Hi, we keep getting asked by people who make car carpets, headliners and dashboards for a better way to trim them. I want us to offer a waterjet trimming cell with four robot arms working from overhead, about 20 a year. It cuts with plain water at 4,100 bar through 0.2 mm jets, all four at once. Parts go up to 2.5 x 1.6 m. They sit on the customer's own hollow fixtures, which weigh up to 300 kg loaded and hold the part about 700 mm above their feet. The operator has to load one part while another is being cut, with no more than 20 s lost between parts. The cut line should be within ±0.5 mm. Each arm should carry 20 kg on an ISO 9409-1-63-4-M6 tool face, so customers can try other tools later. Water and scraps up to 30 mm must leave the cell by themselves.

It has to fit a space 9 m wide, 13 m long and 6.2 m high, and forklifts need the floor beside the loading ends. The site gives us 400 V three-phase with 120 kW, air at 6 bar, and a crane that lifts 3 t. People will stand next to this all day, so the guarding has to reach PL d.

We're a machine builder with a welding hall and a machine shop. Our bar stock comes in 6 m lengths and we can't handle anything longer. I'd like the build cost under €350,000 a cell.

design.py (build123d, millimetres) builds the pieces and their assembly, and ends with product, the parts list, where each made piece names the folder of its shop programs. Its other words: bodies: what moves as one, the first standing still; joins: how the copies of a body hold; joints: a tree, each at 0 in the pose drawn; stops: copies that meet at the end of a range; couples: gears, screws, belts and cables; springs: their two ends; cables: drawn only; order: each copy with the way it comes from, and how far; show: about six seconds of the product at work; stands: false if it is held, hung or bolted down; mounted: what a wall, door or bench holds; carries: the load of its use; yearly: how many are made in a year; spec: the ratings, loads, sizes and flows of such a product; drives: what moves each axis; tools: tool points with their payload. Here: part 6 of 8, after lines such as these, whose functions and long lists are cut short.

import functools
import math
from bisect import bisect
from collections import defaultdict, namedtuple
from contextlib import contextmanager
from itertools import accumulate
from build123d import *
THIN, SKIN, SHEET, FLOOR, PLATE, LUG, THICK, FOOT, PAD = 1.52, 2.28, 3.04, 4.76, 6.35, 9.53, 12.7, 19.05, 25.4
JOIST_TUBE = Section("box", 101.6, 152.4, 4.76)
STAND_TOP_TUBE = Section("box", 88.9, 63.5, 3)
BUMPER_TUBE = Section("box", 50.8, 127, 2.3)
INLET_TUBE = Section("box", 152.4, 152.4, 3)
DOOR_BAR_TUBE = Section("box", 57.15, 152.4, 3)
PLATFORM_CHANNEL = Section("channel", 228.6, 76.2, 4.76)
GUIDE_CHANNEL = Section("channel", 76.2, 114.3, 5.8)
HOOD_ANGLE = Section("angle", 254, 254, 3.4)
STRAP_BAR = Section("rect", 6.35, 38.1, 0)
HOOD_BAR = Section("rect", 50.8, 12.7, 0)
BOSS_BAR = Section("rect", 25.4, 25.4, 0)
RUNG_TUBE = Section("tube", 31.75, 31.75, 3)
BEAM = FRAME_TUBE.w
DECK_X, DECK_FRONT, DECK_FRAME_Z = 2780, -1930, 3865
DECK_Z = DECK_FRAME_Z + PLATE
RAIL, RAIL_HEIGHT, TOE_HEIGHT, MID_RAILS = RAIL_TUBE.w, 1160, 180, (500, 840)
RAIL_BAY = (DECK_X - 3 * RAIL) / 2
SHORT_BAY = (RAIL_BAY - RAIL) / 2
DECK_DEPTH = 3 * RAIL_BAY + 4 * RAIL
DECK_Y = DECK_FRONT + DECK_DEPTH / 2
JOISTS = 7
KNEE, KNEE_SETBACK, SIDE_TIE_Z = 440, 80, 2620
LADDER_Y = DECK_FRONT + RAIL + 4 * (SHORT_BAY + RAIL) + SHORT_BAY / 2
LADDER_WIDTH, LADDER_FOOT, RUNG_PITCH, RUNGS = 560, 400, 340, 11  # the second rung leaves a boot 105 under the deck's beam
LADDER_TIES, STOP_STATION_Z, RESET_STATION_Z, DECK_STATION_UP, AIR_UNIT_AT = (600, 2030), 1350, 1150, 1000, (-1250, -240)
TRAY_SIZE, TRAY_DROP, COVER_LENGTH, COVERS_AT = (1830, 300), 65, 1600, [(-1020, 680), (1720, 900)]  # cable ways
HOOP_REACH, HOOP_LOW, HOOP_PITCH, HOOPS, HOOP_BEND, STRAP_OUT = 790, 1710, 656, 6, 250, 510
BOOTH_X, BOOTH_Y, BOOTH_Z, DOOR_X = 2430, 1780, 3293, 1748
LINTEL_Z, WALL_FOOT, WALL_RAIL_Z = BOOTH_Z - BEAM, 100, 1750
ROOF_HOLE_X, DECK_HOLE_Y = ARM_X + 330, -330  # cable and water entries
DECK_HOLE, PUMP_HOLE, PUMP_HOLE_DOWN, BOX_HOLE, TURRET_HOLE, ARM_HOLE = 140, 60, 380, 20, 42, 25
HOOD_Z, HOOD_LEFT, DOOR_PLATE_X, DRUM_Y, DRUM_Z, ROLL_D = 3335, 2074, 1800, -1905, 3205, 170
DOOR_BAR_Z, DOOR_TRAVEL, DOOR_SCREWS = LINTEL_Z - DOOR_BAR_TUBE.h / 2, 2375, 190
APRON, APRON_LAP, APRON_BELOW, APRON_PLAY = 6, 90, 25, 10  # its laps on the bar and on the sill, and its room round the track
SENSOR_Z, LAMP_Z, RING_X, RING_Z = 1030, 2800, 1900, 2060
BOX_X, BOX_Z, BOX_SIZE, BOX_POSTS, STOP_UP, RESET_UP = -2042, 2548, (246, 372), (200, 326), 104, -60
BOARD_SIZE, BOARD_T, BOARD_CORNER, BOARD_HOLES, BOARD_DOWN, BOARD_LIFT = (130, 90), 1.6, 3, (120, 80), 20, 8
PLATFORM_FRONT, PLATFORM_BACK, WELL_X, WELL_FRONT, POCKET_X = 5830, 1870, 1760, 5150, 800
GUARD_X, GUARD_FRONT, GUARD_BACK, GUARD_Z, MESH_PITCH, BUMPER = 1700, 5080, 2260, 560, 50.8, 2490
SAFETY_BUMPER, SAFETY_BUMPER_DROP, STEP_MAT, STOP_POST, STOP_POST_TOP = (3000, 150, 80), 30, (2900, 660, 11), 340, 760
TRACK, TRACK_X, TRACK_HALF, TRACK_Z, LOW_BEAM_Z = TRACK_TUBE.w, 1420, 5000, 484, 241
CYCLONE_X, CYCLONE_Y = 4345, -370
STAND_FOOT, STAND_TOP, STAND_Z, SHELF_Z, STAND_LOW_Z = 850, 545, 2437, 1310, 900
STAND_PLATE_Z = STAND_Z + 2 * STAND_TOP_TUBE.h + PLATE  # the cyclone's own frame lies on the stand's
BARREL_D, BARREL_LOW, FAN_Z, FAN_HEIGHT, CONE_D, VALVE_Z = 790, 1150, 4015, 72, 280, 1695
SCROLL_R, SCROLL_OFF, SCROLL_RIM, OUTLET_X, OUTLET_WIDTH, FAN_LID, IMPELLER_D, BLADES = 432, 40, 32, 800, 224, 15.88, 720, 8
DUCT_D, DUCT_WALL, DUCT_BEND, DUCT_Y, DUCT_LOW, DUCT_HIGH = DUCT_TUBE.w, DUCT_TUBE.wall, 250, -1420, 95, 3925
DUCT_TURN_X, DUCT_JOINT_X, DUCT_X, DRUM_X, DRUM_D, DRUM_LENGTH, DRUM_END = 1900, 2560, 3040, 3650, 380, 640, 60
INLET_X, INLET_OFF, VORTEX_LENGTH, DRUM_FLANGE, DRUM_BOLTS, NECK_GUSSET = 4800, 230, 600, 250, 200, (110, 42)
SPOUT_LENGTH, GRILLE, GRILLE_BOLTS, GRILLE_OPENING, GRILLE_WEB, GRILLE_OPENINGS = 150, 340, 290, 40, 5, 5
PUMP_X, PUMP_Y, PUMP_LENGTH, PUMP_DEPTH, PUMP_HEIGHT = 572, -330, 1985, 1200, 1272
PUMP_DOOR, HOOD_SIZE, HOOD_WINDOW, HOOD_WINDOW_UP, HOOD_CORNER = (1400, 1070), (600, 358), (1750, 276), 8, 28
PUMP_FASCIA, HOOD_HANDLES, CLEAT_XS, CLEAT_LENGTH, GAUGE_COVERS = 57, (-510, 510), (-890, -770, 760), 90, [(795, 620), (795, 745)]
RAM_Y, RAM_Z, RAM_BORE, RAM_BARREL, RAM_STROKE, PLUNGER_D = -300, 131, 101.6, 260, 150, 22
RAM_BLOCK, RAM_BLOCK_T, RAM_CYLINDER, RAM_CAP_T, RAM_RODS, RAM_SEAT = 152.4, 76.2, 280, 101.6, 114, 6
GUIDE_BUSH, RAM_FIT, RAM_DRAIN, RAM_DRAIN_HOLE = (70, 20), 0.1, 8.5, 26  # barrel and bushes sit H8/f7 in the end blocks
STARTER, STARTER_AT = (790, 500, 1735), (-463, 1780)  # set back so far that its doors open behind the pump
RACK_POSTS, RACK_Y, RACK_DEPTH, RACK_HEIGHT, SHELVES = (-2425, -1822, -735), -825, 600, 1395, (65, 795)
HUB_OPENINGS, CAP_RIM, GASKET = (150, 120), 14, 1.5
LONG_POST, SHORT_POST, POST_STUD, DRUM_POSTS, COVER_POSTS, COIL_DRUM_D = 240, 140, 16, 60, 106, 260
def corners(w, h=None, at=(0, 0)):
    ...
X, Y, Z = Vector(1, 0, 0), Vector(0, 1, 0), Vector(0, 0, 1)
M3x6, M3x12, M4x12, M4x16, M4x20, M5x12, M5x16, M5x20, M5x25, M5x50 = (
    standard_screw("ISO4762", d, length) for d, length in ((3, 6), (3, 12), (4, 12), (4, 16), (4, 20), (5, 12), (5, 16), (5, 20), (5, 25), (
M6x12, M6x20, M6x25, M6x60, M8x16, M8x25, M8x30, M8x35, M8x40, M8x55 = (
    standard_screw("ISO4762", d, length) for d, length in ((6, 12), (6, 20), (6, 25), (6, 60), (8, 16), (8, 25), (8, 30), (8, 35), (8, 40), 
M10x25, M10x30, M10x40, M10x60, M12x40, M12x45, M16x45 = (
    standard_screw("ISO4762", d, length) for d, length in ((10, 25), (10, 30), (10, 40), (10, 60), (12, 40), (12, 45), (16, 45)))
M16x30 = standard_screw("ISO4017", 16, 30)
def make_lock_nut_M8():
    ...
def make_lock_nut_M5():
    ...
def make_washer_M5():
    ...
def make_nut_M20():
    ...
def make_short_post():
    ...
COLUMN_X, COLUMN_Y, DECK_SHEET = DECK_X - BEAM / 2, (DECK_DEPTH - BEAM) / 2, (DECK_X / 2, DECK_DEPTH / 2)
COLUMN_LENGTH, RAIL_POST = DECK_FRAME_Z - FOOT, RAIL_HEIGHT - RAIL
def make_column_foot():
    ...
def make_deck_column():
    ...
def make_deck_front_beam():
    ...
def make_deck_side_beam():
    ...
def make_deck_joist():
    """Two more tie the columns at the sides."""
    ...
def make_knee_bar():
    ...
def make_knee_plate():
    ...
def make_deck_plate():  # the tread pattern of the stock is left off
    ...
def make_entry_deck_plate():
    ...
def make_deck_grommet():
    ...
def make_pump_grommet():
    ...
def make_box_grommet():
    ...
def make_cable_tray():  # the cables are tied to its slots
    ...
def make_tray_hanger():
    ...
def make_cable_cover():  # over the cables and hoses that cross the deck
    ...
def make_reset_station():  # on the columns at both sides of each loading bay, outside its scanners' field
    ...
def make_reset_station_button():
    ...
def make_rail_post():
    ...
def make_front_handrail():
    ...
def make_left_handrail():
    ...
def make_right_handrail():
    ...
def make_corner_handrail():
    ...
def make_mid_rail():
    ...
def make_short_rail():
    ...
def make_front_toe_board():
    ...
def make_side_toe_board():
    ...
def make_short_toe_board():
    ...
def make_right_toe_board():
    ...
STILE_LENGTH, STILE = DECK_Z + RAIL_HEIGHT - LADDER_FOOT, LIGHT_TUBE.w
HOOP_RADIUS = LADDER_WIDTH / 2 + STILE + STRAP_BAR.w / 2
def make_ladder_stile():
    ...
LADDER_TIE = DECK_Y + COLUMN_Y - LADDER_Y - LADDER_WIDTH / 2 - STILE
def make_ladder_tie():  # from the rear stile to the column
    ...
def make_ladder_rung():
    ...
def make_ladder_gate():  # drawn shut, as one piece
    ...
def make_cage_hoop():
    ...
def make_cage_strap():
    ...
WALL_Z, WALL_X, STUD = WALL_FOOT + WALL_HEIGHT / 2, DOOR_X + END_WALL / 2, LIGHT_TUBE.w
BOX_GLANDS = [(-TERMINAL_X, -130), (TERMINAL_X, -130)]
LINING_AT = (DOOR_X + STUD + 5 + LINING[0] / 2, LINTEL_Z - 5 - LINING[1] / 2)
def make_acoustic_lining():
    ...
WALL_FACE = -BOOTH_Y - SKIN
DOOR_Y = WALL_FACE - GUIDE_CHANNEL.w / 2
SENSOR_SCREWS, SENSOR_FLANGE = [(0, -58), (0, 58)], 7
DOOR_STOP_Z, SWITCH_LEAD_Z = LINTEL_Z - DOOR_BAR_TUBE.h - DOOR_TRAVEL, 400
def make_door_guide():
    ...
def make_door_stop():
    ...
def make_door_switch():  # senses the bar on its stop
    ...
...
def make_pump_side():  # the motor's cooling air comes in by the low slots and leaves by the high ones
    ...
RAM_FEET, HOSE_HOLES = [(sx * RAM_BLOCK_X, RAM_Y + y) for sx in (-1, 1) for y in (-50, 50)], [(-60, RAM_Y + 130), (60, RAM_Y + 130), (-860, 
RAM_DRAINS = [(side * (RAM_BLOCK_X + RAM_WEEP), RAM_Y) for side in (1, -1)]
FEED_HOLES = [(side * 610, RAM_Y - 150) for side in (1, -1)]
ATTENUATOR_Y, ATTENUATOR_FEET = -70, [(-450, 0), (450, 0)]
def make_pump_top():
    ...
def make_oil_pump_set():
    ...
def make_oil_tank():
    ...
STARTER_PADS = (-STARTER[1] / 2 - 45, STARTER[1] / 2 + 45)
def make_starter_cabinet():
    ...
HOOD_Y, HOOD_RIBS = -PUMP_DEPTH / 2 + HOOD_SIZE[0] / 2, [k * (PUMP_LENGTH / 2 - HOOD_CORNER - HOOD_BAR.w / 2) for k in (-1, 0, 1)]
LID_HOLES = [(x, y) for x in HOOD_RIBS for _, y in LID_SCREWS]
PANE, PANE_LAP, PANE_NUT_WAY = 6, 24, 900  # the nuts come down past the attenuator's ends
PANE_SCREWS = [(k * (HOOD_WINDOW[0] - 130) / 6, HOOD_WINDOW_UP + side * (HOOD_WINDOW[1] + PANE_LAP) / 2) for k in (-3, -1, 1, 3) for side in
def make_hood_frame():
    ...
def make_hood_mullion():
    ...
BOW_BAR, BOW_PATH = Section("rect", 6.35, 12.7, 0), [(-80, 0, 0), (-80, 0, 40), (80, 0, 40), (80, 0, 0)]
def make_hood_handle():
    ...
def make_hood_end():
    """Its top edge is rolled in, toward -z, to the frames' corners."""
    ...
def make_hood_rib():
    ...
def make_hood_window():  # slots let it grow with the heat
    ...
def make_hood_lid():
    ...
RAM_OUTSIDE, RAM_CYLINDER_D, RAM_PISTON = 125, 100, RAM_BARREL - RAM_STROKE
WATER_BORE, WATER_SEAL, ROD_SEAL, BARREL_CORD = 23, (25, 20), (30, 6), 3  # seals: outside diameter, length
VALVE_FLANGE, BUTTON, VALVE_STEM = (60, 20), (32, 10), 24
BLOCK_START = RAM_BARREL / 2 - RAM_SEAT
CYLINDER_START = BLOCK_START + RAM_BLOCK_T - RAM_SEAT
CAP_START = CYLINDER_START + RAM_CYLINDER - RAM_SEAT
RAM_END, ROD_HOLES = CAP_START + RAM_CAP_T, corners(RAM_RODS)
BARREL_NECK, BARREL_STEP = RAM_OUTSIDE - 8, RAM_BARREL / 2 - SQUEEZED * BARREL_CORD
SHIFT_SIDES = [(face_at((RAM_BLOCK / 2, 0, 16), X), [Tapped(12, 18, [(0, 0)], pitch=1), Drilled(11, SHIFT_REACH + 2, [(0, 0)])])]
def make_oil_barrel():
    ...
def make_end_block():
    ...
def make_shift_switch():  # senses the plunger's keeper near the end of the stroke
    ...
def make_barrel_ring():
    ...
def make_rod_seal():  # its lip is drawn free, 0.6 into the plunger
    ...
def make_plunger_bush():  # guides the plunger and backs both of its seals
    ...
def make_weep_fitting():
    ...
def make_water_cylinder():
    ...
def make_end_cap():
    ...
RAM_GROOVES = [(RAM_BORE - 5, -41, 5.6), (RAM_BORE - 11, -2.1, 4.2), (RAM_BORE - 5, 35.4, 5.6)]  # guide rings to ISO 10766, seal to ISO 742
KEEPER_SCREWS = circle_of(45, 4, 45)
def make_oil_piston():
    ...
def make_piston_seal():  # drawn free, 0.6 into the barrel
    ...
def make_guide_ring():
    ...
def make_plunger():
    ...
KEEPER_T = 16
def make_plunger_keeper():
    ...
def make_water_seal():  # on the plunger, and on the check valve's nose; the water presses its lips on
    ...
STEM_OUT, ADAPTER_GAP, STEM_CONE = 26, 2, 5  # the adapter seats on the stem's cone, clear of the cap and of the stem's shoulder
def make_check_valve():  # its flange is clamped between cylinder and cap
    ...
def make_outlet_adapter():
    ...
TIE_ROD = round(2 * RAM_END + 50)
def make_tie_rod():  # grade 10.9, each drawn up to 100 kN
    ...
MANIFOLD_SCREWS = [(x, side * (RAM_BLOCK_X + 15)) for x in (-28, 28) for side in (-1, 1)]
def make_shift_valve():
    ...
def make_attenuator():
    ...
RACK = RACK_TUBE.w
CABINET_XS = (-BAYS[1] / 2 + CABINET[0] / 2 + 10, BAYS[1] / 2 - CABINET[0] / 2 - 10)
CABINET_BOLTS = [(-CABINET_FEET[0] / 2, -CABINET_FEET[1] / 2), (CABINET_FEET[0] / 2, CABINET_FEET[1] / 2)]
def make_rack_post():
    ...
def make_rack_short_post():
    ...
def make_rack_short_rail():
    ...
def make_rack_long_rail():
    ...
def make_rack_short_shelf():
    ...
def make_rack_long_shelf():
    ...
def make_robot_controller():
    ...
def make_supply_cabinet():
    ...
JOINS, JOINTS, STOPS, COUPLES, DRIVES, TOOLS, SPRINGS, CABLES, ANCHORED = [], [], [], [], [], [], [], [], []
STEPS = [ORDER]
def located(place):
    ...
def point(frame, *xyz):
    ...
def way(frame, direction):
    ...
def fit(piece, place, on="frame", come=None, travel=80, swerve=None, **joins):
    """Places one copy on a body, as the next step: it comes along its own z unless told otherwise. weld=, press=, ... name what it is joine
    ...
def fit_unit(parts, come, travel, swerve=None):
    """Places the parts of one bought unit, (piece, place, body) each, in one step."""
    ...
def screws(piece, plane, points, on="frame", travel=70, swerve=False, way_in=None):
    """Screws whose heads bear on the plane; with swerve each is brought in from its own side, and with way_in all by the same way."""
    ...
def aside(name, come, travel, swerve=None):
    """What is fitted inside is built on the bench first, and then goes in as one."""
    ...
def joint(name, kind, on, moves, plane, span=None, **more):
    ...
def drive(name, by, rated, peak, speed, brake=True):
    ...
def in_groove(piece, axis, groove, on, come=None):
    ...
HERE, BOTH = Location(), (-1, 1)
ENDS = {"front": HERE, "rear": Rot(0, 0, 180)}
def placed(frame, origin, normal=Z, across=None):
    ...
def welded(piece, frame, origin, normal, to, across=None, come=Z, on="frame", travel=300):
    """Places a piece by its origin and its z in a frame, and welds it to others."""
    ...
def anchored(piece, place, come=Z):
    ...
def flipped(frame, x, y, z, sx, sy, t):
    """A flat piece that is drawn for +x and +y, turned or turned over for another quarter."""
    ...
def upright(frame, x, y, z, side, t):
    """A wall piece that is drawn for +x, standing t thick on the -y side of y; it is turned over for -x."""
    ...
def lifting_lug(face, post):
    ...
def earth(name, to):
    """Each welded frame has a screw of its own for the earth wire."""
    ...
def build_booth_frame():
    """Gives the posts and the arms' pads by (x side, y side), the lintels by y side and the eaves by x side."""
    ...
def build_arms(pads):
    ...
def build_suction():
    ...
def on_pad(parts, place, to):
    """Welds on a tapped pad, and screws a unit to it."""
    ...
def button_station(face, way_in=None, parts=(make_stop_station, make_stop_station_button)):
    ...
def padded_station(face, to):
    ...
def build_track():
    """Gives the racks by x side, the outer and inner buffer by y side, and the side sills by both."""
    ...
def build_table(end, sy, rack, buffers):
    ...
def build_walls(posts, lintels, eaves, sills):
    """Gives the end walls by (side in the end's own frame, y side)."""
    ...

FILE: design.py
BOX_AT = placed(HERE, (BOX_X, WALL_FACE, BOX_Z), -Y)


def build_control_box():
    with aside("control box", -Y, 100):
        box = fit(make_control_box, BOX_AT)
        for x, y in BOARD_POINTS:
            fit(make_standoff, BOX_AT * Pos(x, y), come=Y, press=box)
        fit(make_valve_board, BOX_AT * Pos(0, -BOARD_DOWN, BOARD_LIFT), travel=200)
        screws(M3x6, BOX_AT * Pos(0, 0, BOARD_LIFT + BOARD_T), BOARD_POINTS, travel=200)
    for x, y in BOX_GLANDS:
        fit(make_box_grommet, BOX_AT * Pos(x, y, THIN), travel=200, press=box)
    screws(make_short_post, BOX_AT * Pos(0, 0, THIN), corners(*BOX_POSTS), travel=200)
    screws(make_lock_nut_M8, BOX_AT * Pos(0, 0, -SKIN) * Rot(180, 0, 0), corners(*BOX_POSTS))
    lid = BOX_AT * Pos(0, 0, SHORT_POST + THIN)
    with aside("control lid", -Y, 100):
        fit(make_control_lid, lid)
        for button, up in ((make_stop_button, STOP_UP), (make_reset_button, RESET_UP)):
            fit(button, lid * Pos(0, up, THIN))
            fit(make_button_nut, lid * Pos(0, up) * Rot(180, 0, 0))
    screws(M8x16, lid * Pos(0, 0, THIN), corners(*BOX_POSTS))


DOOR_TURNS = int(360 * DOOR_TRAVEL / math.pi / ROLL_D)


def bay_scanner_face(at, side):
    return placed(at, (side * (DOOR_X + GUIDE_CHANNEL.h / 2), WALL_FACE - GUIDE_CHANNEL.w, SENSOR_Z), -Y)


def door_stop_place(at, side):
    return at * Pos(side * (DOOR_X + GUIDE_CHANNEL.h - GUIDE_CHANNEL.wall - 50), DOOR_Y, DOOR_STOP_Z - THICK)


def build_door(end, sy, walls, lintel):
    at, name, back = ENDS[end], f"{end} door", DOOR_X + GUIDE_CHANNEL.h
    for side in BOTH:
        guide = welded(make_door_guide, at, (side * back, DOOR_Y, LINTEL_Z / 2), Z, walls[side, sy], Y * side, -Y)
        fit(make_door_stop, door_stop_place(at, side), travel=DOOR_TRAVEL + 300, weld=guide)
        fit(make_door_switch, door_stop_place(at, side), come=-Z, travel=40)
        fit(make_box_grommet, placed(at, (side * back, DOOR_Y, SWITCH_LEAD_Z), X * side), press=guide)
    fit(make_door_bar, placed(at, (0, DOOR_Y, DOOR_BAR_Z), X), name, Z, 400)
    axis = placed(at, (0, DRUM_Y, DRUM_Z), -X, -Y)
    for z in (DOOR_PLATE_X, -DOOR_PLATE_X - LUG):
        fit(make_door_plate, axis * Pos(0, 0, z), come=Z, travel=300, weld=lintel)
    left, right = (axis * Rot(0, 90 - 90 * side, 0) * Pos(0, 0, DOOR_PLATE_X + LUG) for side in (1, -1))
    motor, drum, *_ = fit_unit([(make_door_motor, left, "frame"), (make_door_drum, axis, name + " drum"), (make_door_bearing, right, "frame"), (make_door_brake_release, left, "frame")], way(at, -Y), 300)
    for flange in (left, right):
        screws(M10x25, flange * Pos(0, 0, -LUG) * Rot(180, 0, 0), corners(DOOR_SCREWS), travel=35)
    hood = placed(at, (HOOD_MIDDLE, -BOOTH_Y - HOOD_ANGLE.w, HOOD_Z), -X, Y)
    fit(make_door_hood, hood, come=way(at, -Y), travel=300)
    screws(M5x16, hood * HOOD_SIDES[0][0].location, HOOD_HOLES)
    for side in BOTH:
        fit(make_bay_scanner, bay_scanner_face(at, side))
        screws(M5x12, bay_scanner_face(at, side) * Pos(0, 0, SENSOR_FLANGE), SENSOR_SCREWS)
    joint(name, "hinge", "frame", name + " drum", axis, (0, DOOR_TURNS))
    joint(name + " bar", "cord", "frame", name, placed(at, (0, DOOR_Y, DRUM_Z), -Z), (0, DOOR_TRAVEL))
    COUPLES.append({"follows": name + " bar", "drive": name, "ratio": round(math.pi * ROLL_D / 360, 4), "drum": drum})
    drive(name, (motor, drum), 60, 120, 680)


def hang_aprons(end, sy):
    """On the inner face of the bar, once the arms are in. The notches lie alike at both doors."""
    name, inner = f"{end} door", -DOOR_Y - DOOR_BAR_TUBE.w / 2
    way_in = [[0, 0, -450], [0, 1000 * sy, 0]]
    for piece in (make_left_door_apron, make_right_door_apron):
        fit(piece, upright(HERE, 0, sy * (inner - APRON / 2) + APRON / 2, DOOR_TRAVEL, 1, APRON), name, -Z, 150, way_in[1])
    face = placed(ENDS[end], (0, APRON - inner, DOOR_STOP_Z + DOOR_TRAVEL), Y, -X)
    screws(make_washer_M5, face, APRON_SCREWS, name, 20, way_in=way_in)
    screws(make_apron_screw, face * Pos(0, 0, 1), APRON_SCREWS, name, 20, way_in=way_in)


def line_walls(walls):
    """The foam goes in through the rear door, once the welding is done."""
    at = ENDS["rear"]
    for side in BOTH:
        way_in = [way(at, move) for move in (-1500 * side * X, -400 * Z, -1500 * Y)]
        fit(make_acoustic_lining, upright(at, LINING_AT[0], 20 - BOOTH_Y, LINING_AT[1], side, 20), come=way(at, Y), swerve=way_in, glue=walls[side, 1])


MAT_AT = Pos(0, -(WELL_FRONT + STEP_DEPTH / 2), PLATFORM_Z + FLOOR)


def build_platform(at):
    run_y, z, treads = -(PLATFORM_BACK + PLATFORM_RUN / 2), PLATFORM_Z / 2, []
    channels = {(sx, x): anchored(make_platform_channel, placed(at, (sx * x, run_y, z), Y * sx * way, Z)) for sx in BOTH for x, way in ((WELL_X, 1), (BOOTH_X, -1))}
    well = welded(make_well_channel, at, (0, -WELL_FRONT, z), X, [channels[sx, WELL_X] for sx in BOTH], Z)
    for sx in BOTH:
        sides = [channels[sx, x] for x in (WELL_X, BOOTH_X)]
        pocket = welded(make_fork_pocket, at, (sx * POCKET_X, -(WELL_FRONT + PLATFORM_CHANNEL.wall + PLATFORM_FRONT - FLOOR) / 2, z), Y, well, come=-Y)
        skirt = fit(make_platform_skirt, upright(at, BOOTH_X / 2, FLOOR - PLATFORM_FRONT, z, sx, FLOOR), come=way(at, -Y), weld=[pocket, *sides])
        treads.append(welded(make_step_plate, at, (sx * BOOTH_X / 2, -(WELL_FRONT + STEP_DEPTH / 2), PLATFORM_Z), Z, [skirt, well, *sides]))
        for k in (0.5, 1.5):
            welded(make_walkway_plate, at, (sx * (BOOTH_X + WELL_X) / 2, -(PLATFORM_BACK + k * SIDE_RUN), PLATFORM_Z), Z, sides)
    fit(make_step_mat, at * MAT_AT, glue=treads)


BUMPER_AT, BAY_STATION = Pos(0, GUARD - GUARD_FRONT, GUARD_Z), Pos(-GUARD_X - BOSS_BAR.w / 2, GUARD / 2 - GUARD_FRONT, STOP_POST_TOP)


def build_guard(at):
    side_x, front_y, bay, post_z, rail_z = GUARD_X - GUARD / 2, GUARD / 2 - GUARD_FRONT, GUARD_SIDE / 2, PLATE + GUARD_POST / 2, GUARD_Z - GUARD / 2
    foot = anchored(make_anchor_foot, at * Pos(0, front_y), way(at, -Y))
    posts = {sx: [welded(make_guard_post, at, (sx * GUARD / 2, front_y, post_z), Z, foot)] for sx in BOTH}
    for sx in BOTH:
        posts[sx] += [welded(make_guard_post, at, (sx * side_x, front_y + k * bay, post_z), Z, anchored(make_anchor_foot, at * Pos(sx * side_x, front_y + k * bay) * Rot(0, 0, 90))) for k in range(3)]
        welded(make_front_mesh, at, (sx * GUARD_X / 2, front_y, GUARD_Z - GUARD), -Y, posts[sx][:2])
        for k in (0, 1):
            welded(make_side_mesh, at, (sx * side_x, front_y + (k + 0.5) * bay, GUARD_Z - GUARD), X * sx, posts[sx][k + 1:k + 3], Y * sx)
    rail = welded(make_guard_front_rail, at, (0, front_y, rail_z), X, [post for sx in BOTH for post in posts[sx][:2]])
    for sx in BOTH:
        welded(make_guard_side_rail, at, (sx * side_x, -GUARD_BACK - bay, rail_z), Y, [rail, *posts[sx][2:]])
    welded(make_guard_bumper, at, (0, front_y - GUARD, GUARD_Z - GUARD + BUMPER_TUBE.h / 2), X, rail)
    padded_station(at * BAY_STATION, welded(make_stop_post, at * BAY_STATION, (0, 0, -STOP_POST / 2), Z, posts[-1][1], come=-X))
    fit(make_safety_bumper, at * BUMPER_AT, glue=rail)


DECK = Pos(0, DECK_Y)
LAMP_AT, AIR_UNIT = Pos(COLUMN_X, DECK_FRONT - 75, LAMP_Z), Pos(*AIR_UNIT_AT, DECK_Z)
STATIONS = {(sx, sy): placed(DECK, (sx * COLUMN_X, sy * (COLUMN_Y - BEAM / 2), STOP_STATION_Z), -Y * sy) for sx in BOTH for sy in BOTH}
RESETS = {corner: Pos(0, 0, RESET_STATION_Z - STOP_STATION_Z) * face for corner, face in STATIONS.items()}
AISLE_STATION = placed(HERE, (0, DECK_FRONT + RAIL, DECK_Z + DECK_STATION_UP), Y, -X)  # in front of the pump and the controllers
GATE_STATION = placed(HERE, (DECK_X - RAIL, LADDER_Y - (SHORT_BAY + RAIL) / 2, DECK_Z + DECK_STATION_UP), -X, -Y)


TRAY_Z, JOIST_PITCH = DECK_FRAME_Z - JOIST_TUBE.h - TRAY_DROP, DECK_SHEET[0] / 2


def deck_plate(plates, x, y):
    return plates[int(2 + x // DECK_SHEET[0]), 1 if y > DECK_Y else -1]


def build_trays(joists):
    """One run across the deck, under its cable holes, and one along each side, past the booth's roof holes."""
    length, width = TRAY_SIZE

    def hang(middle, along, spots):
        hangers = [welded(make_tray_hanger, HERE, (k * JOIST_PITCH, y, TRAY_Z + TRAY_DROP / 2), Z, joists[k + JOISTS // 2], come=-Z, travel=100) for k, y in spots]
        welded(make_cable_tray, HERE, (*middle, TRAY_Z - SHEET), Z, hangers, along, -Z, travel=100)

    for sx in BOTH:
        hang((sx * length / 2, DECK_HOLE_Y), X, [(sx * k, DECK_HOLE_Y + side * (width - BOSS_BAR.w) / 2) for k, side in ((1, -1), (1, 1), (2, -1), (2, 1))])
        for y in (DECK_Y - length / 2, DECK_Y + length / 2):
            hang((sx * (length + width / 2), y), Y, [(sx * 3, y + side * 0.3 * length) for side in BOTH])


def on_feet(plates, feet):
    """Welds a tapped pad to the deck for each foot."""
    for at in feet:
        fit(make_mounting_pad, at * Pos(0, 0, -THICK), weld=deck_plate(plates, at.position.X, at.position.Y))


def build_deck():
    """Gives the right side beam, the rear right column and the deck plates by (column, y side)."""
    columns, beams, plates, z = {}, {}, {}, DECK_FRAME_Z - BEAM / 2
    for sy in BOTH:
        for sx in BOTH:
            foot = anchored(make_column_foot, DECK * Pos(sx * COLUMN_X, sy * COLUMN_Y))
            columns[sx, sy] = welded(make_deck_column, DECK, (sx * COLUMN_X, sy * COLUMN_Y, FOOT + COLUMN_LENGTH / 2), Z, foot, -X * sy)
            lifting_lug(placed(DECK, (sx * COLUMN_X, sy * DECK_DEPTH / 2, z), Y * sy, -X * sy), columns[sx, sy])
            for x, y, toward in ((DECK_X - BEAM, DECK_DEPTH / 2 - KNEE_SETBACK, -X * sx), (COLUMN_X, DECK_DEPTH / 2 - BEAM, -Y * sy)):
                frame = placed(DECK, (sx * x, sy * y, DECK_FRAME_Z - BEAM), Z, toward)
                gusset = welded(make_knee_plate, frame, (0, PLATE / 2, -STUD), -Y, columns[sx, sy])
                columns[sx, sy, toward.X == 0] = welded(make_knee_bar, frame, (KNEE / 2, 0, -STUD / 2), X, [columns[sx, sy], gusset])
        beams[sy] = welded(make_deck_front_beam, DECK, (0, sy * COLUMN_Y, z), X, [columns[key] for sx in BOTH for key in ((sx, sy), (sx, sy, False))])
    sides = {sx: welded(make_deck_side_beam, DECK, (sx * COLUMN_X, 0, z), Y, [columns[key] for sy in BOTH for key in ((sx, sy), (sx, sy, True))]) for sx in BOTH}
    for sx in BOTH:
        welded(make_deck_joist, DECK, (sx * (DECK_X - BEAM + JOIST_TUBE.w / 2), 0, SIDE_TIE_Z), Y, [columns[sx, sy] for sy in BOTH], come=X * sx, travel=240)
    joists = [welded(make_deck_joist, DECK, ((k - (JOISTS - 1) / 2) * DECK_SHEET[0] / 2, 0, DECK_FRAME_Z - JOIST_TUBE.h / 2), Y, beams.values()) for k in range(JOISTS)]
    build_trays(joists)
    for sy in BOTH:
        for k, x in enumerate((-1.5, -0.5, 0.5, 1.5)):
            place = flipped(DECK, abs(x) * DECK_SHEET[0], DECK_SHEET[1] / 2, DECK_FRAME_Z, math.copysign(1, x), sy, PLATE)
            plates[k, sy] = fit(make_entry_deck_plate if sy < 0 and x < 0 else make_deck_plate, place, come=Z, weld=[beams[sy], joists[2 * k]])
    for k in (0, 1):
        fit(make_deck_grommet, Pos(k * DECK_SHEET[0] - ROOF_HOLE_X, DECK_HOLE_Y, DECK_Z), press=plates[k, -1])
    for x, y in COVERS_AT:
        welded(make_cable_cover, HERE, (x, y, DECK_Z + PLATFORM_CHANNEL.h), Y, deck_plate(plates, x, y))
    fit(make_lamp_shelf, LAMP_AT, come=-Y, weld=columns[1, -1])
    fit(make_warning_lamp, LAMP_AT * Pos(0, 0, PLATE), come=-Y, travel=200)
    screws(M6x20, LAMP_AT * Rot(180, 0, 0), LAMP_SCREWS)
    earth("deck", plates[1, 1])
    on_pad([(make_air_unit, "frame")], AIR_UNIT, deck_plate(plates, *AIR_UNIT_AT))
    for corner, face in STATIONS.items():
        button_station(face)
        button_station(RESETS[corner], parts=(make_reset_station, make_reset_station_button))
    return sides[1], columns[1, 1], plates


def build_guardrail(beam, column, plates):
    post_z, top_z, toe_z, edge_x = DECK_Z + RAIL_POST / 2, DECK_Z + RAIL_HEIGHT - RAIL / 2, DECK_Z + TOE_HEIGHT / 2, DECK_X - RAIL / 2
    front_y, pitch = (RAIL - DECK_DEPTH) / 2, RAIL_BAY + RAIL

    def post(x, y):
        return welded(make_rail_post, DECK, (x, y, post_z), Z, deck_plate(plates, x, y + DECK_Y))

    def bay(piece, x, y, along, pair):
        for z in MID_RAILS:
            welded(piece, DECK, (x, y, DECK_Z + z), along, pair, travel=RAIL_HEIGHT)

    rows, tops = {}, {}
    for sy in BOTH:
        for sx in BOTH:
            rows[sx, sy] = row = [post(sx * (RAIL / 2 + k * pitch), -sy * front_y) for k in range(3)]
            for k in (0, 1):
                bay(make_mid_rail, sx * (RAIL / 2 + (k + 0.5) * pitch), -sy * front_y, X, row[k:k + 2])
            tops[sx, sy] = welded(make_front_handrail, DECK, (sx * DECK_X / 2, -sy * front_y, top_z), X, row)
            welded(make_front_toe_board, DECK, (sx * DECK_X / 2, sy * DECK_DEPTH / 2, toe_z), Y * sy, row, come=Y * sy)
    left = [rows[-1, -1][2], *(post(-edge_x, front_y + k * pitch) for k in (1, 2)), rows[-1, 1][2]]
    for k in range(3):
        bay(make_mid_rail, -edge_x, front_y + (k + 0.5) * pitch, Y, left[k:k + 2])
    welded(make_left_handrail, DECK, (-edge_x, 0, top_z), Y, [*left[1:3], tops[-1, -1], tops[-1, 1]])
    for sy, pair in zip(BOTH, (left[:2], left[2:])):
        welded(make_side_toe_board, DECK, (-DECK_X, sy * DECK_DEPTH / 4, toe_z), -X, pair, come=-X)
    right = [rows[1, -1][2], *(post(edge_x, front_y + k * pitch / 2) for k in range(1, 6)), rows[1, 1][2]]
    for k in (0, 1, 2, 3, 5):
        bay(make_short_rail, edge_x, front_y + (k + 0.5) * pitch / 2, Y, right[k:k + 2])
    welded(make_right_handrail, DECK, (edge_x, front_y + RAIL / 2 + pitch, top_z), Y, [*right[1:5], tops[1, -1]])
    welded(make_corner_handrail, DECK, (edge_x, -front_y - RAIL / 2 - pitch / 4, top_z), Y, [right[5], tops[1, 1]])
    for board, y, row in ((make_right_toe_board, front_y + RAIL / 2 + pitch + 1, right[1:5]), (make_short_toe_board, -front_y - RAIL / 2 - pitch / 4 - 1, right[5:6])):
        welded(board, DECK, (DECK_X - RAIL, y, toe_z), -X, row, travel=RAIL_HEIGHT + 100)

    at = Pos(DECK_X, LADDER_Y)
    with aside("ladder", X, 300):
        stiles = [welded(make_ladder_stile, at, (STILE / 2, -(LADDER_WIDTH + STILE) / 2, LADDER_FOOT + STILE_LENGTH / 2), Z, [beam, right[4]])]
        rungs = [welded(make_ladder_rung, at, (STILE / 2, 0, DECK_Z - RUNG_TUBE.w / 2 - k * RUNG_PITCH), Y, stiles, come=X) for k in range(RUNGS)]
        stiles.append(welded(make_ladder_stile, at, (STILE / 2, (LADDER_WIDTH + STILE) / 2, LADDER_FOOT + STILE_LENGTH / 2), Z, [beam, right[5], *rungs], come=Y))
        for z in LADDER_TIES:
            welded(make_ladder_tie, at, (STILE / 2, LADDER_WIDTH / 2 + STILE + LADDER_TIE / 2, z), Y, [stiles[1], column], come=X)
        hoops = [welded(make_cage_hoop, at, (0, 0, HOOP_LOW + k * HOOP_PITCH), Z, stiles, come=X) for k in range(HOOPS)]
        beside = HOOP_RADIUS + STRAP_BAR.w
        for x, y, out in ((STRAP_OUT, -beside, -Y), (STRAP_OUT, beside, Y), (HOOP_REACH + STRAP_BAR.w / 2, 0, X)):
            welded(make_cage_strap, at, (x, y, HOOP_LOW + (HOOPS - 1) * HOOP_PITCH / 2), Z, hoops, out, out)
    welded(make_ladder_gate, at, (-RAIL / 2, 0, DECK_Z), Z, right[4], come=-X)
    padded_station(AISLE_STATION, [rows[sx, -1][0] for sx in BOTH])
    padded_station(GATE_STATION, right[4])


CYCLONE = Pos(CYCLONE_X, CYCLONE_Y)
FAN_AT = CYCLONE * Pos(0, 0, FAN_Z + FAN_HEIGHT + FAN_LID)
SPOUT_END = CYCLONE * Pos(0, 0, SHELF_Z - FLOOR - SPOUT_LENGTH)
GRILLE_SWITCH_AT = SPOUT_END * Pos(*GRILLE_SWITCH) * Rot(180, 0, 0)

def build_stand():
    """The quarters run anticlockwise from the front; each has its leg at its left end."""
    quarters, airlock = [CYCLONE * Rot(0, 0, 90 * k) for k in range(4)], CYCLONE * Pos(0, 0, SHELF_Z)
    with aside("cyclone stand", Z, 300):
        shelf = fit(make_stand_shelf, CYCLONE * Pos(0, 0, SHELF_Z - FLOOR))
        rails = [fit(make_shelf_rail, at * SHELF_RAIL[0], come=-Z, weld=shelf) for at in quarters]
        legs = [fit(make_stand_leg, at * LEG_AT, come=way(at, Vector(-1, -1).normalized()), travel=300, weld=[rails[k], rails[k - 1]]) for k, at in enumerate(quarters)]
        for k, at in enumerate(quarters):
            ANCHORED.append(fit(make_anchor_foot, Pos(point(at, -STAND_FOOT, -STAND_FOOT, 0)), come=-Z, weld=legs[k]))
            pair = [legs[k], legs[k - 3]]
            for piece, member, sides in ((make_stand_low_rail, LOW_RAIL, (1, 2)), (make_stand_brace, STAND_BRACE, (1, 2, 3))):
                if k in sides:
                    fit(piece, at * member[0], come=way(at, Vector(0, -1, -0.2).normalized()), travel=300, weld=pair)
        earth("cyclone", shelf)
        spout = welded(make_valve_spout, SPOUT_END, (0, 0, SPOUT_LENGTH / 2), Z, shelf, come=-Z)
        welded(make_spout_flange, SPOUT_END, (0, 0, -THICK), Z, spout, come=-Z)
        valve = fit_unit([(make_rotary_valve, airlock, "frame"), (make_rotary_valve_rotor, placed(airlock, (0, 0, VALVE_AXIS), Y), "valve rotor")], -Y, 1200)
        screws(M10x25, airlock * Pos(0, 0, -FLOOR) * Rot(180, 0, 0), VALVE_BOLTS)
        fit(make_grille_switch, GRILLE_SWITCH_AT, come=Z, travel=30, swerve=(0, 150, 0))
        grille = SPOUT_END * Pos(0, 0, -THICK) * Rot(180, 0, 0)
        fit(make_spout_grille, grille)
        screws(M8x16, grille * Pos(0, 0, FLOOR), GRILLE_SCREWS)
    joint("rotary valve", "hinge", "frame", "valve rotor", placed(airlock, (0, 0, VALVE_AXIS), Y))
    drive("rotary valve", valve, 240, 480, 120, False)
    flange = fit(make_cone_flange, CYCLONE * Pos(0, 0, VALVE_Z))
    screws(M10x25, CYCLONE * Pos(0, 0, CONE_BASE), VALVE_BOLTS)
    cone = welded(make_cyclone_cone, CYCLONE, (0, 0, CONE_BASE), Z, flange)
    tops = [welded(make_stand_top_rail, at, (0, -STAND_TOP, STAND_Z + STAND_TOP_TUBE.h / 2), -X, [legs[k], legs[k - 3]], -Y) for k, at in enumerate(quarters)]
    tops = [welded(make_stand_top_rail, at, (0, -STAND_TOP, STAND_Z + 1.5 * STAND_TOP_TUBE.h), -X, under, -Y) for at, under in zip(quarters, tops)]
    top = welded(make_stand_plate, CYCLONE, (0, 0, STAND_PLATE_Z - PLATE), Z, [cone, *tops])
    for x, y in corners(STAND_SIDE - 190, STAND_SIDE - 70):
        welded(make_lifting_handle, CYCLONE, (x, y, STAND_PLATE_Z), Z, top)
    return top


def build_drum(riser, neck):
    at = Pos(DRUM_X + DRUM_OVERALL / 2, DUCT_Y, DUCT_HIGH)
    ends = [placed(at, (side * DRUM_OVERALL / 2, 0, 0), X * side) for side in BOTH]
    flanges = [fit(make_duct_flange, end * Pos(0, 0, THICK + GASKET), come=Z, travel=300, weld=duct) for end, duct in zip(ends, (riser, neck))]
    for y, z in corners(INLET_TUBE.w - 4 * INLET_TUBE.wall - FLOOR, INLET_TUBE.h):
        up = math.copysign(1, z)
        welded(make_neck_gusset, at, (DRUM_OVERALL / 2 + DRUM_JOINT, y + up * FLOOR / 2, z), -Y * up, [neck, flanges[1]], come=Z * up)
    with aside("drum", Z, 400):
        jacket = fit(make_inlet_drum, placed(at, (-DRUM_LENGTH / 2, 0, 0), X))
        caps = [fit(make_drum_end, end * Rot(180, 0, 0), come=way(end, Z), weld=jacket) for end in ends]
        first = fit(make_drum_flange, ends[0], weld=caps[0])
        liner = fit(make_drum_liner, placed(at, (0, 0, 0), X), travel=DRUM_OVERALL + 40, weld=first)
        fit(make_drum_flange, ends[1], weld=[caps[1], liner])
    for end in ends:
        fit(make_duct_gasket, end * Pos(0, 0, THICK), come=Z, travel=400)
    for end in ends:
        screws(M8x16, end * Pos(0, 0, DRUM_JOINT), FLANGE_SCREWS)


def build_cyclone(floor_duct):
    barrel = welded(make_cyclone_barrel, CYCLONE, (0, 0, STAND_PLATE_Z), Z, build_stand())
    head = welded(make_cyclone_head, CYCLONE, (0, 0, STAND_PLATE_Z + BARREL_LOW), Z, barrel)
    band = placed(HERE, (DUCT_JOINT_X, DUCT_Y, DUCT_LOW), X)
    coupling = fit(make_duct_coupling, band, clamp=floor_duct)
    riser = fit(make_riser_duct, Pos(0, DUCT_Y), come=X, travel=70, swerve=(0, -300, 0), clamp=coupling)
    screws(M8x55, band * COUPLING_LUG.location, COUPLING_SCREWS)
    screws(make_lock_nut_M8, band * COUPLING_LUG.location * Pos(0, 0, -36) * Rot(180, 0, 0), COUPLING_SCREWS)
    mouth = welded(make_inlet_mouth, HERE, ((INLET_X + INLET_END) / 2, INLET_Y, DUCT_HIGH), -X, head, -Y, X)
    bend = welded(make_inlet_return, HERE, (INLET_X, (INLET_Y + DUCT_Y) / 2, DUCT_HIGH), Y, mouth, -X)
    build_drum(riser, welded(make_inlet_neck, HERE, ((INLET_START + INLET_X) / 2, DUCT_Y, DUCT_HIGH), X, bend))
    with aside("fan casing", Z, 700):
        floor = fit(make_fan_floor, CYCLONE * Pos(0, 0, FAN_Z - FLOOR), weld=head)
        welded(make_vortex_tube, CYCLONE, (0, 0, FAN_Z - FLOOR - VORTEX_LENGTH / 2), Z, floor, come=-Z)
        scroll = welded(make_fan_scroll, CYCLONE, (0, SCROLL_OFF, FAN_Z), Z, floor)
        welded(make_fan_outlet_wall, CYCLONE, (OUTLET_X / 2, SCROLL_OFF + SCROLL_R, FAN_Z + FAN_HEIGHT / 2), -Y, [floor, scroll])
        welded(make_fan_tongue, CYCLONE, (OUTLET_X - TONGUE_LENGTH / 2, SCROLL_OFF + TONGUE_Y, FAN_Z + FAN_HEIGHT / 2), -Y, floor)
        for x, y in LID_POSTS:
            welded(make_fan_lid_post, CYCLONE, (x, y, FAN_Z + FAN_HEIGHT / 2), Z, [floor, scroll], Vector(x, y - SCROLL_OFF))
    with aside("fan drive", Z, 200):
        fit(make_fan_lid, FAN_AT * Pos(0, 0, -FAN_LID))
        motor = fit_unit([(make_fan_motor, FAN_AT, "frame"), (make_fan_motor_rotor, FAN_AT, "impeller")], Z, 100)
        screws(M16x30, FAN_AT * Pos(0, 0, MOTOR_FAN.flange), FAN_BOLTS, travel=35, swerve=True)
        with aside("impeller", -Z, 100):
            hub = fit(make_impeller_hub, FAN_AT, "impeller", press=motor[1])
            disc = welded(make_impeller_disc, FAN_AT, (0, 0, IMPELLER_TOP - FLOOR), Z, hub, on="impeller")
            for k in range(BLADES):
                welded(make_impeller_blade, FAN_AT * Rot(0, 0, 360 * k / BLADES), (0, SHEET / 2, IMPELLER_TOP - FLOOR), -Y, [disc, hub], come=-Z, on="impeller")
        shaft_end = FAN_AT * Pos(0, 0, HUB_END) * Rot(180, 0, 0)
        fit(make_impeller_washer, shaft_end, "impeller")
        fit(M16x30, shaft_end * Pos(0, 0, PLATE), "impeller")
    screws(M10x30, FAN_AT, LID_POSTS)
    joint("fan", "hinge", "frame", "impeller", FAN_AT * Pos(0, 0, 200))
    drive("fan", motor, 60, 150, 17640, False)


PUMP = Pos(PUMP_X, PUMP_Y, DECK_Z + 2 * THICK)
PUMP_BED, PUMP_TOP = PUMP * Pos(0, 0, TRACK + THICK), PUMP * Pos(0, 0, PUMP_HEIGHT)
RAM = placed(PUMP_TOP, (0, RAM_Y, RAM_Z), X)
RAM_ENDS = (RAM, RAM * Rot(0, 180, 0))
STARTER_FOOT = Pos(*STARTER_AT, DECK_Z + THICK)


def shift_switch_place(at):
    return at * Pos(0, 0, BLOCK_START) * SHIFT_SIDES[0][0].location


def build_intensifier():
    """It goes in through the hood's front window, and its shift valve after it."""
    with aside("intensifier", Z, 55, (0, -600, 0)):
        barrel = fit(make_oil_barrel, RAM)
        with aside("piston and plungers", X, 600):
            piston = fit(make_oil_piston, RAM, "piston")
            in_groove(make_piston_seal, RAM, RAM_GROOVES[1], "piston")
            for at in RAM_ENDS:
                fit(make_guide_ring, at * Pos(0, 0, RAM_GROOVES[2][1] + RAM_GROOVES[2][2] / 2), "piston", snap=piston)
                fit(make_plunger, at * Pos(0, 0, RAM_PISTON / 2 - BUTTON[1]), "piston")
                fit(make_plunger_keeper, at * Pos(0, 0, RAM_PISTON / 2), "piston", travel=320)
                screws(M5x25, at * Pos(0, 0, RAM_PISTON / 2 + KEEPER_T), KEEPER_SCREWS, "piston", 320)
        blocks = []
        for k, at in enumerate(RAM_ENDS):
            fit(make_barrel_ring, at * Pos(0, 0, (BARREL_STEP + RAM_BARREL / 2) / 2), travel=300)
            blocks.append(fit(make_end_block, at * Pos(0, 0, BLOCK_START), travel=300))
            for piece in (make_rod_seal, make_plunger_bush):
                fit(piece, at * Pos(0, 0, CYLINDER_START - GUIDE_BUSH[1]), travel=300)
            with aside(f"water end {k + 1}", way(at, Z), 300):
                cylinder = fit(make_water_cylinder, at * Pos(0, 0, CYLINDER_START))
                for z, come in ((0, -Z), (RAM_CYLINDER - WATER_SEAL[1], Z)):
                    fit(make_water_seal, at * Pos(0, 0, CYLINDER_START + z), come=way(at, come), press=cylinder)
                fit(make_check_valve, at * Pos(0, 0, CYLINDER_START + RAM_CYLINDER))
            fit(make_end_cap, at * Pos(0, 0, CAP_START), travel=160)
        screws(make_tie_rod, RAM * Pos(0, 0, TIE_ROD / 2), ROD_HOLES, travel=TIE_ROD + 50)
        for at in RAM_ENDS:
            screws(make_nut_M20, at * Pos(0, 0, RAM_END), ROD_HOLES)
            fit(make_outlet_adapter, at * Pos(0, 0, RAM_END + ADAPTER_GAP))
            fit(make_shift_switch, shift_switch_place(at))
    top = placed(RAM, (0, RAM_BLOCK / 2, 0), Y)
    fit(make_shift_valve, top, travel=10, swerve=(0, -600, 0))
    screws(M8x35, top * Pos(0, 0, 22), MANIFOLD_SCREWS)
    screws(M10x25, PUMP_TOP * Pos(0, 0, -PLATE) * Rot(180, 0, 0), [(x, -y) for x, y in RAM_FEET], travel=200, way_in=(0, -600, 0))
    screws(make_weep_fitting, PUMP_TOP * Rot(180, 0, 0), [(x, -y) for x, y in RAM_DRAINS], travel=200, way_in=(0, -600, 0))
    joint("intensifier", "slide", "frame", "piston", RAM, (-RAM_STROKE / 2, RAM_STROKE / 2))
    STOPS.extend({"joint": "intensifier", "at": side * RAM_STROKE / 2, "between": [piston, end]} for side, end in zip((1, -1), blocks))
    drive("intensifier", (barrel, piston), 162000, 162000, 330, False)


def build_pump(plates):
    """The cabinet is welded and painted empty; the units go in through its doors and windows."""
    half_x, half_y = (size / 2 for size in PUMP_INSIDE)
    feet = {(sx, sy): PUMP * Pos(sx * PUMP_FEET_X, sy * (half_y - 30), -THICK) * Rot(0, 0, 90 * sy) for sx in BOTH for sy in BOTH}
    hood, (depth, high) = PUMP_TOP * Pos(0, HOOD_Y), HOOD_SIZE
    faces = [placed(hood * turn, (0, -depth / 2, high / 2), -Y) for turn in ENDS.values()]
    doors = [placed(PUMP * turn, (0, -PUMP_DEPTH / 2, PUMP_DOOR_UP), -Y) for turn in ENDS.values()]
    fronts = [placed(PUMP * turn, (0, -PUMP_DEPTH / 2, 0), -Y) for turn in ENDS.values()]
    on_feet(plates, feet.values())
    with aside("pump", Z, 300):
        bed = fit(make_pump_bed, PUMP_BED * Pos(0, 0, -THICK))
        for sy in BOTH:
            skid = welded(make_pump_skid, PUMP, (0, sy * (half_y - TRACK / 2), TRACK / 2), X, bed, come=-Z)
            for sx in BOTH:
                fit(make_deck_foot, feet[sx, sy], come=-Z, weld=skid)
        posts = [welded(make_pump_post, PUMP, (x, y, (PUMP_WALL + TRACK + THICK) / 2), Z, bed) for x, y in corners(2 * half_x - PUMP_POST, 2 * half_y - PUMP_POST)]
        holes, plugs = [(PUMP_BED * Pos(*WATER_DROP), bed)], []
        for k, at in enumerate(PUMP * turn for turn in ENDS.values()):
            side = welded(make_pump_side, at, (half_x, 0, PUMP_WALL / 2), X, [posts[1 - 2 * k], posts[2 - 2 * k]], come=X)
            holes.append((placed(at, (PUMP_LENGTH / 2, 0, PUMP_WALL / 2 - PUMP_HOLE_DOWN), X), side))
            for x in CLEAT_XS:
                welded(make_pump_cleat, at, (x, BOSS_BAR.h / 2 - half_y, CLEAT_UP), Z, bed)
            with aside(f"pump front {k + 1}", way(at, -Y), 300):
                front = welded(make_pump_front, at, (0, -half_y, PUMP_WALL / 2), -Y, posts[2 * k:2 * k + 2])
                for x, y in DOOR_LATCHES:
                    fit(make_clinch_nut, doors[k] * Pos(x, y, -SHEET) * Rot(180, 0, 0), press=front)
                fit(make_pump_fascia, fronts[k] * Pos(0, FASCIA_UP), weld=front)
            screws(M8x16, fronts[k], FRONT_SCREWS)
            plugs += [(make_fascia_plug, fronts[k] * Pos(0, FASCIA_UP, SKIN), front), *((make_gauge_cover, fronts[k] * Pos(*spot), front) for spot in GAUGE_COVERS)]
        top = fit(make_pump_top, PUMP_TOP * Pos(0, 0, -PLATE), weld=posts)
        frames = [fit(make_hood_frame, face * Pos(0, 0, -SHEET), come=Z, travel=400, weld=top) for face in faces]
        ends = [welded(make_hood_end, hood, (sx * half_x, 0, high / 2), X * sx, frames, Y * sx, travel=400) for sx in BOTH]
        welded(make_hood_handle, hood, (-PUMP_LENGTH / 2, -150, BOW_BAR.h), -X, ends[0], Y, -X)
        for x in HOOD_RIBS:
            welded(make_hood_rib, hood, (x, 0, high - HOOD_BAR.h / 2), -Y, frames)
        fit(make_hood_mullion, faces[1] * Pos(0, HOOD_WINDOW_UP, -2 * SHEET), come=-Y, weld=frames[1])
        for x in HOOD_HANDLES:
            fit(make_hood_handle, faces[0] * Pos(x, BOW_BAR.h - high / 2), weld=frames[0])
        for piece, place, front in plugs:
            fit(piece, place, press=front)
        for place, wall in holes + [(PUMP_TOP * Pos(x, y), top) for x, y in HOSE_HOLES + FEED_HOLES]:
            fit(make_pump_grommet, place, press=wall)
        fit(make_oil_tank, PUMP_BED * Pos(*TANK_AT), travel=4, swerve=[[-TANK_AT[0], 0, 0], [0, -1300, 0]])
        for x, y in sorted(TANK_BOLTS, reverse=True):
            screws(M10x30, PUMP_BED * Pos(*TANK_AT, 16), [(x, y)], travel=35, way_in=[[-x - 240, 0, 0], [0, math.copysign(400, y), 0]])
        fit(make_oil_pump_set, PUMP_BED * Pos(*MOTOR_AT), come=-Y, travel=1400)
        STEPS[-1][-1]["turn"] = {"at": point(PUMP_BED, MOTOR_AT[0] + 110, MOTOR_AT[1], 0), "axis": [0, 0, 1], "angle": 90}  # in lengthwise, and swung round on the bed
        for x, y in PUMP_BOLTS:
            screws(M10x30, PUMP_BED * Pos(*MOTOR_AT, 16), [(x, y)], travel=35, way_in=(0, math.copysign(700, y), 0))
        fit(make_attenuator, PUMP_TOP * Pos(0, ATTENUATOR_Y), travel=55, swerve=(0, -900, 0))
        screws(M10x25, PUMP_TOP * Pos(0, ATTENUATOR_Y, -PLATE) * Rot(180, 0, 0), ATTENUATOR_FEET, travel=200, way_in=(0, 900, 0))
        build_intensifier()
        for door, face in zip(doors, faces):
            fit(make_pump_door, door)
            screws(M5x12, door * Pos(0, 0, SKIN), DOOR_LATCHES)
            fit(make_hood_window, face * Pos(0, HOOD_WINDOW_UP))
            screws(make_washer_M5, face * Pos(0, 0, PANE), PANE_SCREWS)
            screws(M5x20, face * Pos(0, 0, PANE + 1), PANE_SCREWS)
            for spot in PANE_SCREWS:
                fit(make_lock_nut_M5, face * Pos(*spot, -SHEET) * Rot(180, 0, 0), travel=12, swerve=[way(face, X * (math.copysign(PANE_NUT_WAY, spot[0]) - spot[0])), [0, 0, 450]])
        fit(make_hood_lid, hood * Pos(0, 0, high))
        screws(make_washer_M5, hood * Pos(0, 0, high + PANE), LID_HOLES)
        screws(M5x16, hood * Pos(0, 0, high + PANE + 1), LID_HOLES)
    for foot in feet.values():
        screws(M8x25, foot * Pos(0, 0, THICK), PAD_SCREWS[1:])
    for y in STARTER_PADS:
        fit(make_mounting_pad, STARTER_FOOT * Pos(0, y, -THICK), weld=plates[1, 1])
    fit(make_starter_cabinet, STARTER_FOOT)
    screws(M8x25, STARTER_FOOT * Pos(0, 0, PAD_FLANGE), [(x, y) for x, _ in PAD_SCREWS for y in STARTER_PADS])


RACK_AT = Pos(0, RACK_Y, DECK_Z + 2 * THICK)
BAY_XS = [(a + b) / 2 for a, b in zip(RACK_POSTS, RACK_POSTS[1:])]
SUPPLIES_AT = [RACK_AT * Pos(BAY_XS[0], 0, z + SHEET) for z in SHELVES]
CONTROLLERS_AT = [RACK_AT * Pos(BAY_XS[1] + x, 0, z + SHEET) for z in SHELVES for x in CABINET_XS]


def build_controllers(plates):
    half = (RACK_DEPTH - RACK) / 2
    uprights = [(make_rack_post, RACK_HEIGHT), (make_rack_post, RACK_HEIGHT), (make_rack_short_post, SHELVES[1])]
    feet = {(j, sy): RACK_AT * Pos(x, sy * half, -THICK) * Rot(0, 0, 90) for j, x in enumerate(RACK_POSTS) for sy in BOTH}
    on_feet(plates, feet.values())
    with aside("controller rack", Z, 300):
        posts = {}
        first = welded(make_rack_short_shelf, RACK_AT, (BAY_XS[0], 0, SHELVES[0]), Z, [])
        for k, (x, rail, shelf) in enumerate(zip(BAY_XS, (make_rack_short_rail, make_rack_long_rail), (make_rack_short_shelf, make_rack_long_shelf))):
            for z in SHELVES:
                rails = []
                for sy in BOTH:
                    rails.append(welded(rail, RACK_AT, (x, sy * half, z - RACK / 2), X, [first] if (k, z) == (0, SHELVES[0]) else [posts[k, sy], posts[k + 1, sy]], come=Y * sy))
                    for j in range(3) if (k, z) == (0, SHELVES[0]) else ():
                        posts[j, sy] = welded(uprights[j][0], RACK_AT, (RACK_POSTS[j], sy * half, uprights[j][1] / 2), Z, rails[-1:] * (j < 2), come=Y * sy)
                        fit(make_deck_foot, feet[j, sy], come=-Z, weld=posts[j, sy])
                if (k, z) != (0, SHELVES[0]):
                    welded(shelf, RACK_AT, (x, 0, z), Z, rails, come=-Y, travel=700)
        for sy in BOTH:
            welded(make_rack_short_rail, RACK_AT, (BAY_XS[0], sy * half, RACK_HEIGHT - RACK / 2), X, [posts[0, sy], posts[1, sy]])
        cabinets = [(make_supply_cabinet, at) for at in SUPPLIES_AT] + [(make_robot_controller, at) for at in CONTROLLERS_AT]
        for piece, at in sorted(cabinets, key=lambda pair: -pair[1].position.Z):
            past_post = math.isclose(at.position.X, BAY_XS[1] + CABINET_XS[0])
            fit(piece, at, come=X, travel=30, swerve=(0, -700, 0)) if past_post else fit(piece, at, come=-Y, travel=700)
            screws(M10x25, at * Pos(0, 0, -SHEET) * Rot(180, 0, 0), [(x, -y) for x, y in CABINET_BOLTS], travel=40)
    for foot in feet.values():
        screws(M8x25, foot * Pos(0, 0, THICK), PAD_SCREWS, travel=28, swerve=True)


def build_cell():
    """Gives the frames and bodies of the arms. Deck, booth and track are too big to ship whole: their sections are welded and touched up on site.
    Pump, controller rack, cabinets, arms and tables are screwed on, and the cyclone is coupled to the booth's duct."""
    posts, lintels, eaves, pads = build_booth_frame()
    floor_duct = build_suction()
    racks, buffers, sills = build_track()
    for side, end in zip(BOTH, ENDS):
        build_table(end, side, racks[side], buffers[side])
    walls = build_walls(posts, lintels, eaves, sills)
    for side, end in zip(BOTH, ENDS):
        build_door(end, side, walls, lintels[side])
        build_guard(ENDS[end])
        build_platform(ENDS[end])
    line_walls(walls)
    build_control_box()
    arms = build_arms(pads)
    for side, end in zip(BOTH, ENDS):
        hang_aprons(end, side)
    build_cyclone(floor_duct)
    side_beam, column, plates = build_deck()
    build_controllers(plates)
    build_pump(plates)
    build_guardrail(side_beam, column, plates)
    return arms


# ================================================================ cables, water and air
# Supply: 3 x 400 V, 250 A, through the main switch and fuses of the pump's starter cabinet, which feeds the two supply cabinets.
# Every power cable carries an earth core; deck, booth, track and cyclone each have an earth wire and screw of their own.
# 400 V 140 A: starter cabinet's safety contactor -> pump motor. 400 V 4 A and 24 V 1 A: -> the tank's booster pump and inlet solenoid.
# 24 V 3 A: starter cabinet's PLC -> shift valve, and the two shift switches in the end blocks; behind the safety contactor -> bleed valve (0.4 A).
# 400 V 46 A: lower supply cabinet -> four controllers (3 kVA, 4.3 A each: the mean, their capacitors give the peaks), table drives (2 x 9 A peak), door drives (2 x 2 A).
# 400 V 46 A: upper supply cabinet's contactors -> fan (33 A) and rotary valve (1.5 A).
# Each controller's six-axis amplifier -> base connector -> one hybrid cable a motor, with its 24 V brake and encoder pairs
#   (J1, J2 40 A peak, on 70 A contacts; J3 20 A and J4 to J6 10 A peak, on 20 A contacts); a 3.6 V battery at the base backs up the encoders.
# 24 V 10 A: lower supply cabinet -> valve board (fused 2 A, behind the stop button) -> four jet solenoids (0.2 A each);
#   -> position switches, lock valve, reset buttons and warning lamp at the cell's PLC; -> the safety devices, on one multicore cable a corner of the booth.
# The stop button's second contact, the twelve stop stations and the two safety bumpers open the safety relay, which drops the contactors of all drives,
#   the air unit's dump valve (the springs shut the jets) and, by a two-channel line to the starter cabinet, the pump and the bleed valve.
# Arms and jets run only while all four door switches see the bars on their stops and both scanners see a clear floor. They start only once both radars
#   have found nobody in the shut booth; after a stop, only on a reset from outside.
# A table and its door move only while the two scanners and the mat of their bay sense nobody. Nothing is muted: the fields switch with the table's position.
#   A trip brakes both (the table within 200 mm), until a reset station of that bay is pressed. One table goes in at a time, and creeps over the last 540 mm out.
# 24 V 0.1 A: upper supply cabinet -> grille switch, which drops the contactors of rotary valve and fan when the grille is taken off.
# Oil: tank -> pump -> shift valve -> either end block; shift valve -> cooler and tank.
# Water: mains -> cooler -> return, 15 L/min; mains -> booster and filters -> inlet collars -> check valves -> attenuator (bleed valve -> drain)
#   -> 1/4 inch tube, down through the deck -> a coil about each of J1 to J6 -> jet valve. The tube's unions are not drawn
#   The coils are fitted slack at the middle of the working travel. With them on, the controllers hold J1 to J3 and J5 to 90, J4 to 180 and J6 to 150 degrees
#   each way, which bends the tube to 140, 150, 165, 255, 150 and 255 MPa at most (J1, J2, J3, J5, J4, J6).
# Air: 6 bar from the plant -> air unit -> a union in each base -> jet solenoid -> actuator; -> table lock; at 1.5 bar -> dock seal.
RUBBER, WATER, AIR, EARTH = "black rubber", "stainless steel", "#3f78c8 plastic", "#8fbf2a plastic"


def via(on, frame, *points):
    return [(on, Vector(point(frame, *p))) for p in points]


def rounded_way(route, radius):
    """(body, point, direction) through the corners of a route, with a bend at each."""
    legs = [b - a for (_, a), (_, b) in zip(route, route[1:])]
    out = [(*route[0], legs[0].normalized())]
    for k, ((on, corner), before, after) in enumerate(zip(route[1:], legs, legs[1:])):
        room = min(before.length * (0.48 if k else 0.95), after.length * (0.48 if k < len(legs) - 2 else 0.95))
        back = min(max(radius * math.tan(math.radians(before.get_angle(after)) / 2), radius / 4), room)
        out += [(on, corner + leg.normalized() * side * back, leg.normalized()) for side, leg in ((-1, before), (1, after))]
    return out + [(*route[-1], legs[-1].normalized())]


def beside(path, right, up):
    """The same way for another cable of a bundle, which keeps its place in it without twisting."""
    out, across = [], Plane((0, 0, 0), z_dir=path[0][2]).x_dir
    for (on, at, heading), (_, _, before) in zip(path, path[:1] + path):
        turn = before.cross(heading)
        across = across.rotate(Axis((0, 0, 0), turn), before.get_angle(heading)) if turn.length > 1e-6 else across
        out.append((on, at + across * right + heading.cross(across) * up, heading))
    return out


def wound(axis, coil, start, bodies, turn=1):
    """A coil about the axis's z, from an angle; its first half goes with one body and the rest with the other."""
    count, out = round(4 * coil.turns), []
    for k in range(count + 1):
        at = located(axis) * Pos(0, 0, coil.start + (coil.end - coil.start) * k / count) * Rot(0, 0, start + turn * 90 * k)
        heading = Vector(0, turn * math.pi * coil.d / 4, (coil.end - coil.start) / count).normalized()
        out.append((bodies[2 * k > count], Vector(point(at, coil.d / 2, 0, 0)), Vector(way(at, heading))))
    return out


def lay(d, finish, path):
    CABLES.append({"d": d, "finish": finish, "through": [[on, [round(v, 1) for v in at], [round(v, 3) for v in heading]] for on, at, heading in path]})


def cable(d, route, finish=RUBBER):
    lay(d, finish, rounded_way(route, 4 * d))


def joined(d, *runs):
    """Routes and coils, one after the other; a route meets a coil along the coil's own direction."""
    path = []
    for k, run in enumerate(runs):
        if len(run[0]) == 3:
            path += run
            continue
        first = [(on, at + heading * step) for on, at, heading in path[-1:] for step in (0, 8 * d)]
        last = [(on, at - heading * step) for following in runs[k + 1:k + 2] for on, at, heading in following[:1] for step in (8 * d, 0)]
        path += rounded_way(first + run + last, 7 * d)[bool(first):-1 if last else None]
    return path


def to_socket(on, seat, motor, stand_off=45):
    return via(on, seat, *((motor.square / 2 + out, 0, 0.85 * motor.length) for out in (stand_off, 0)))
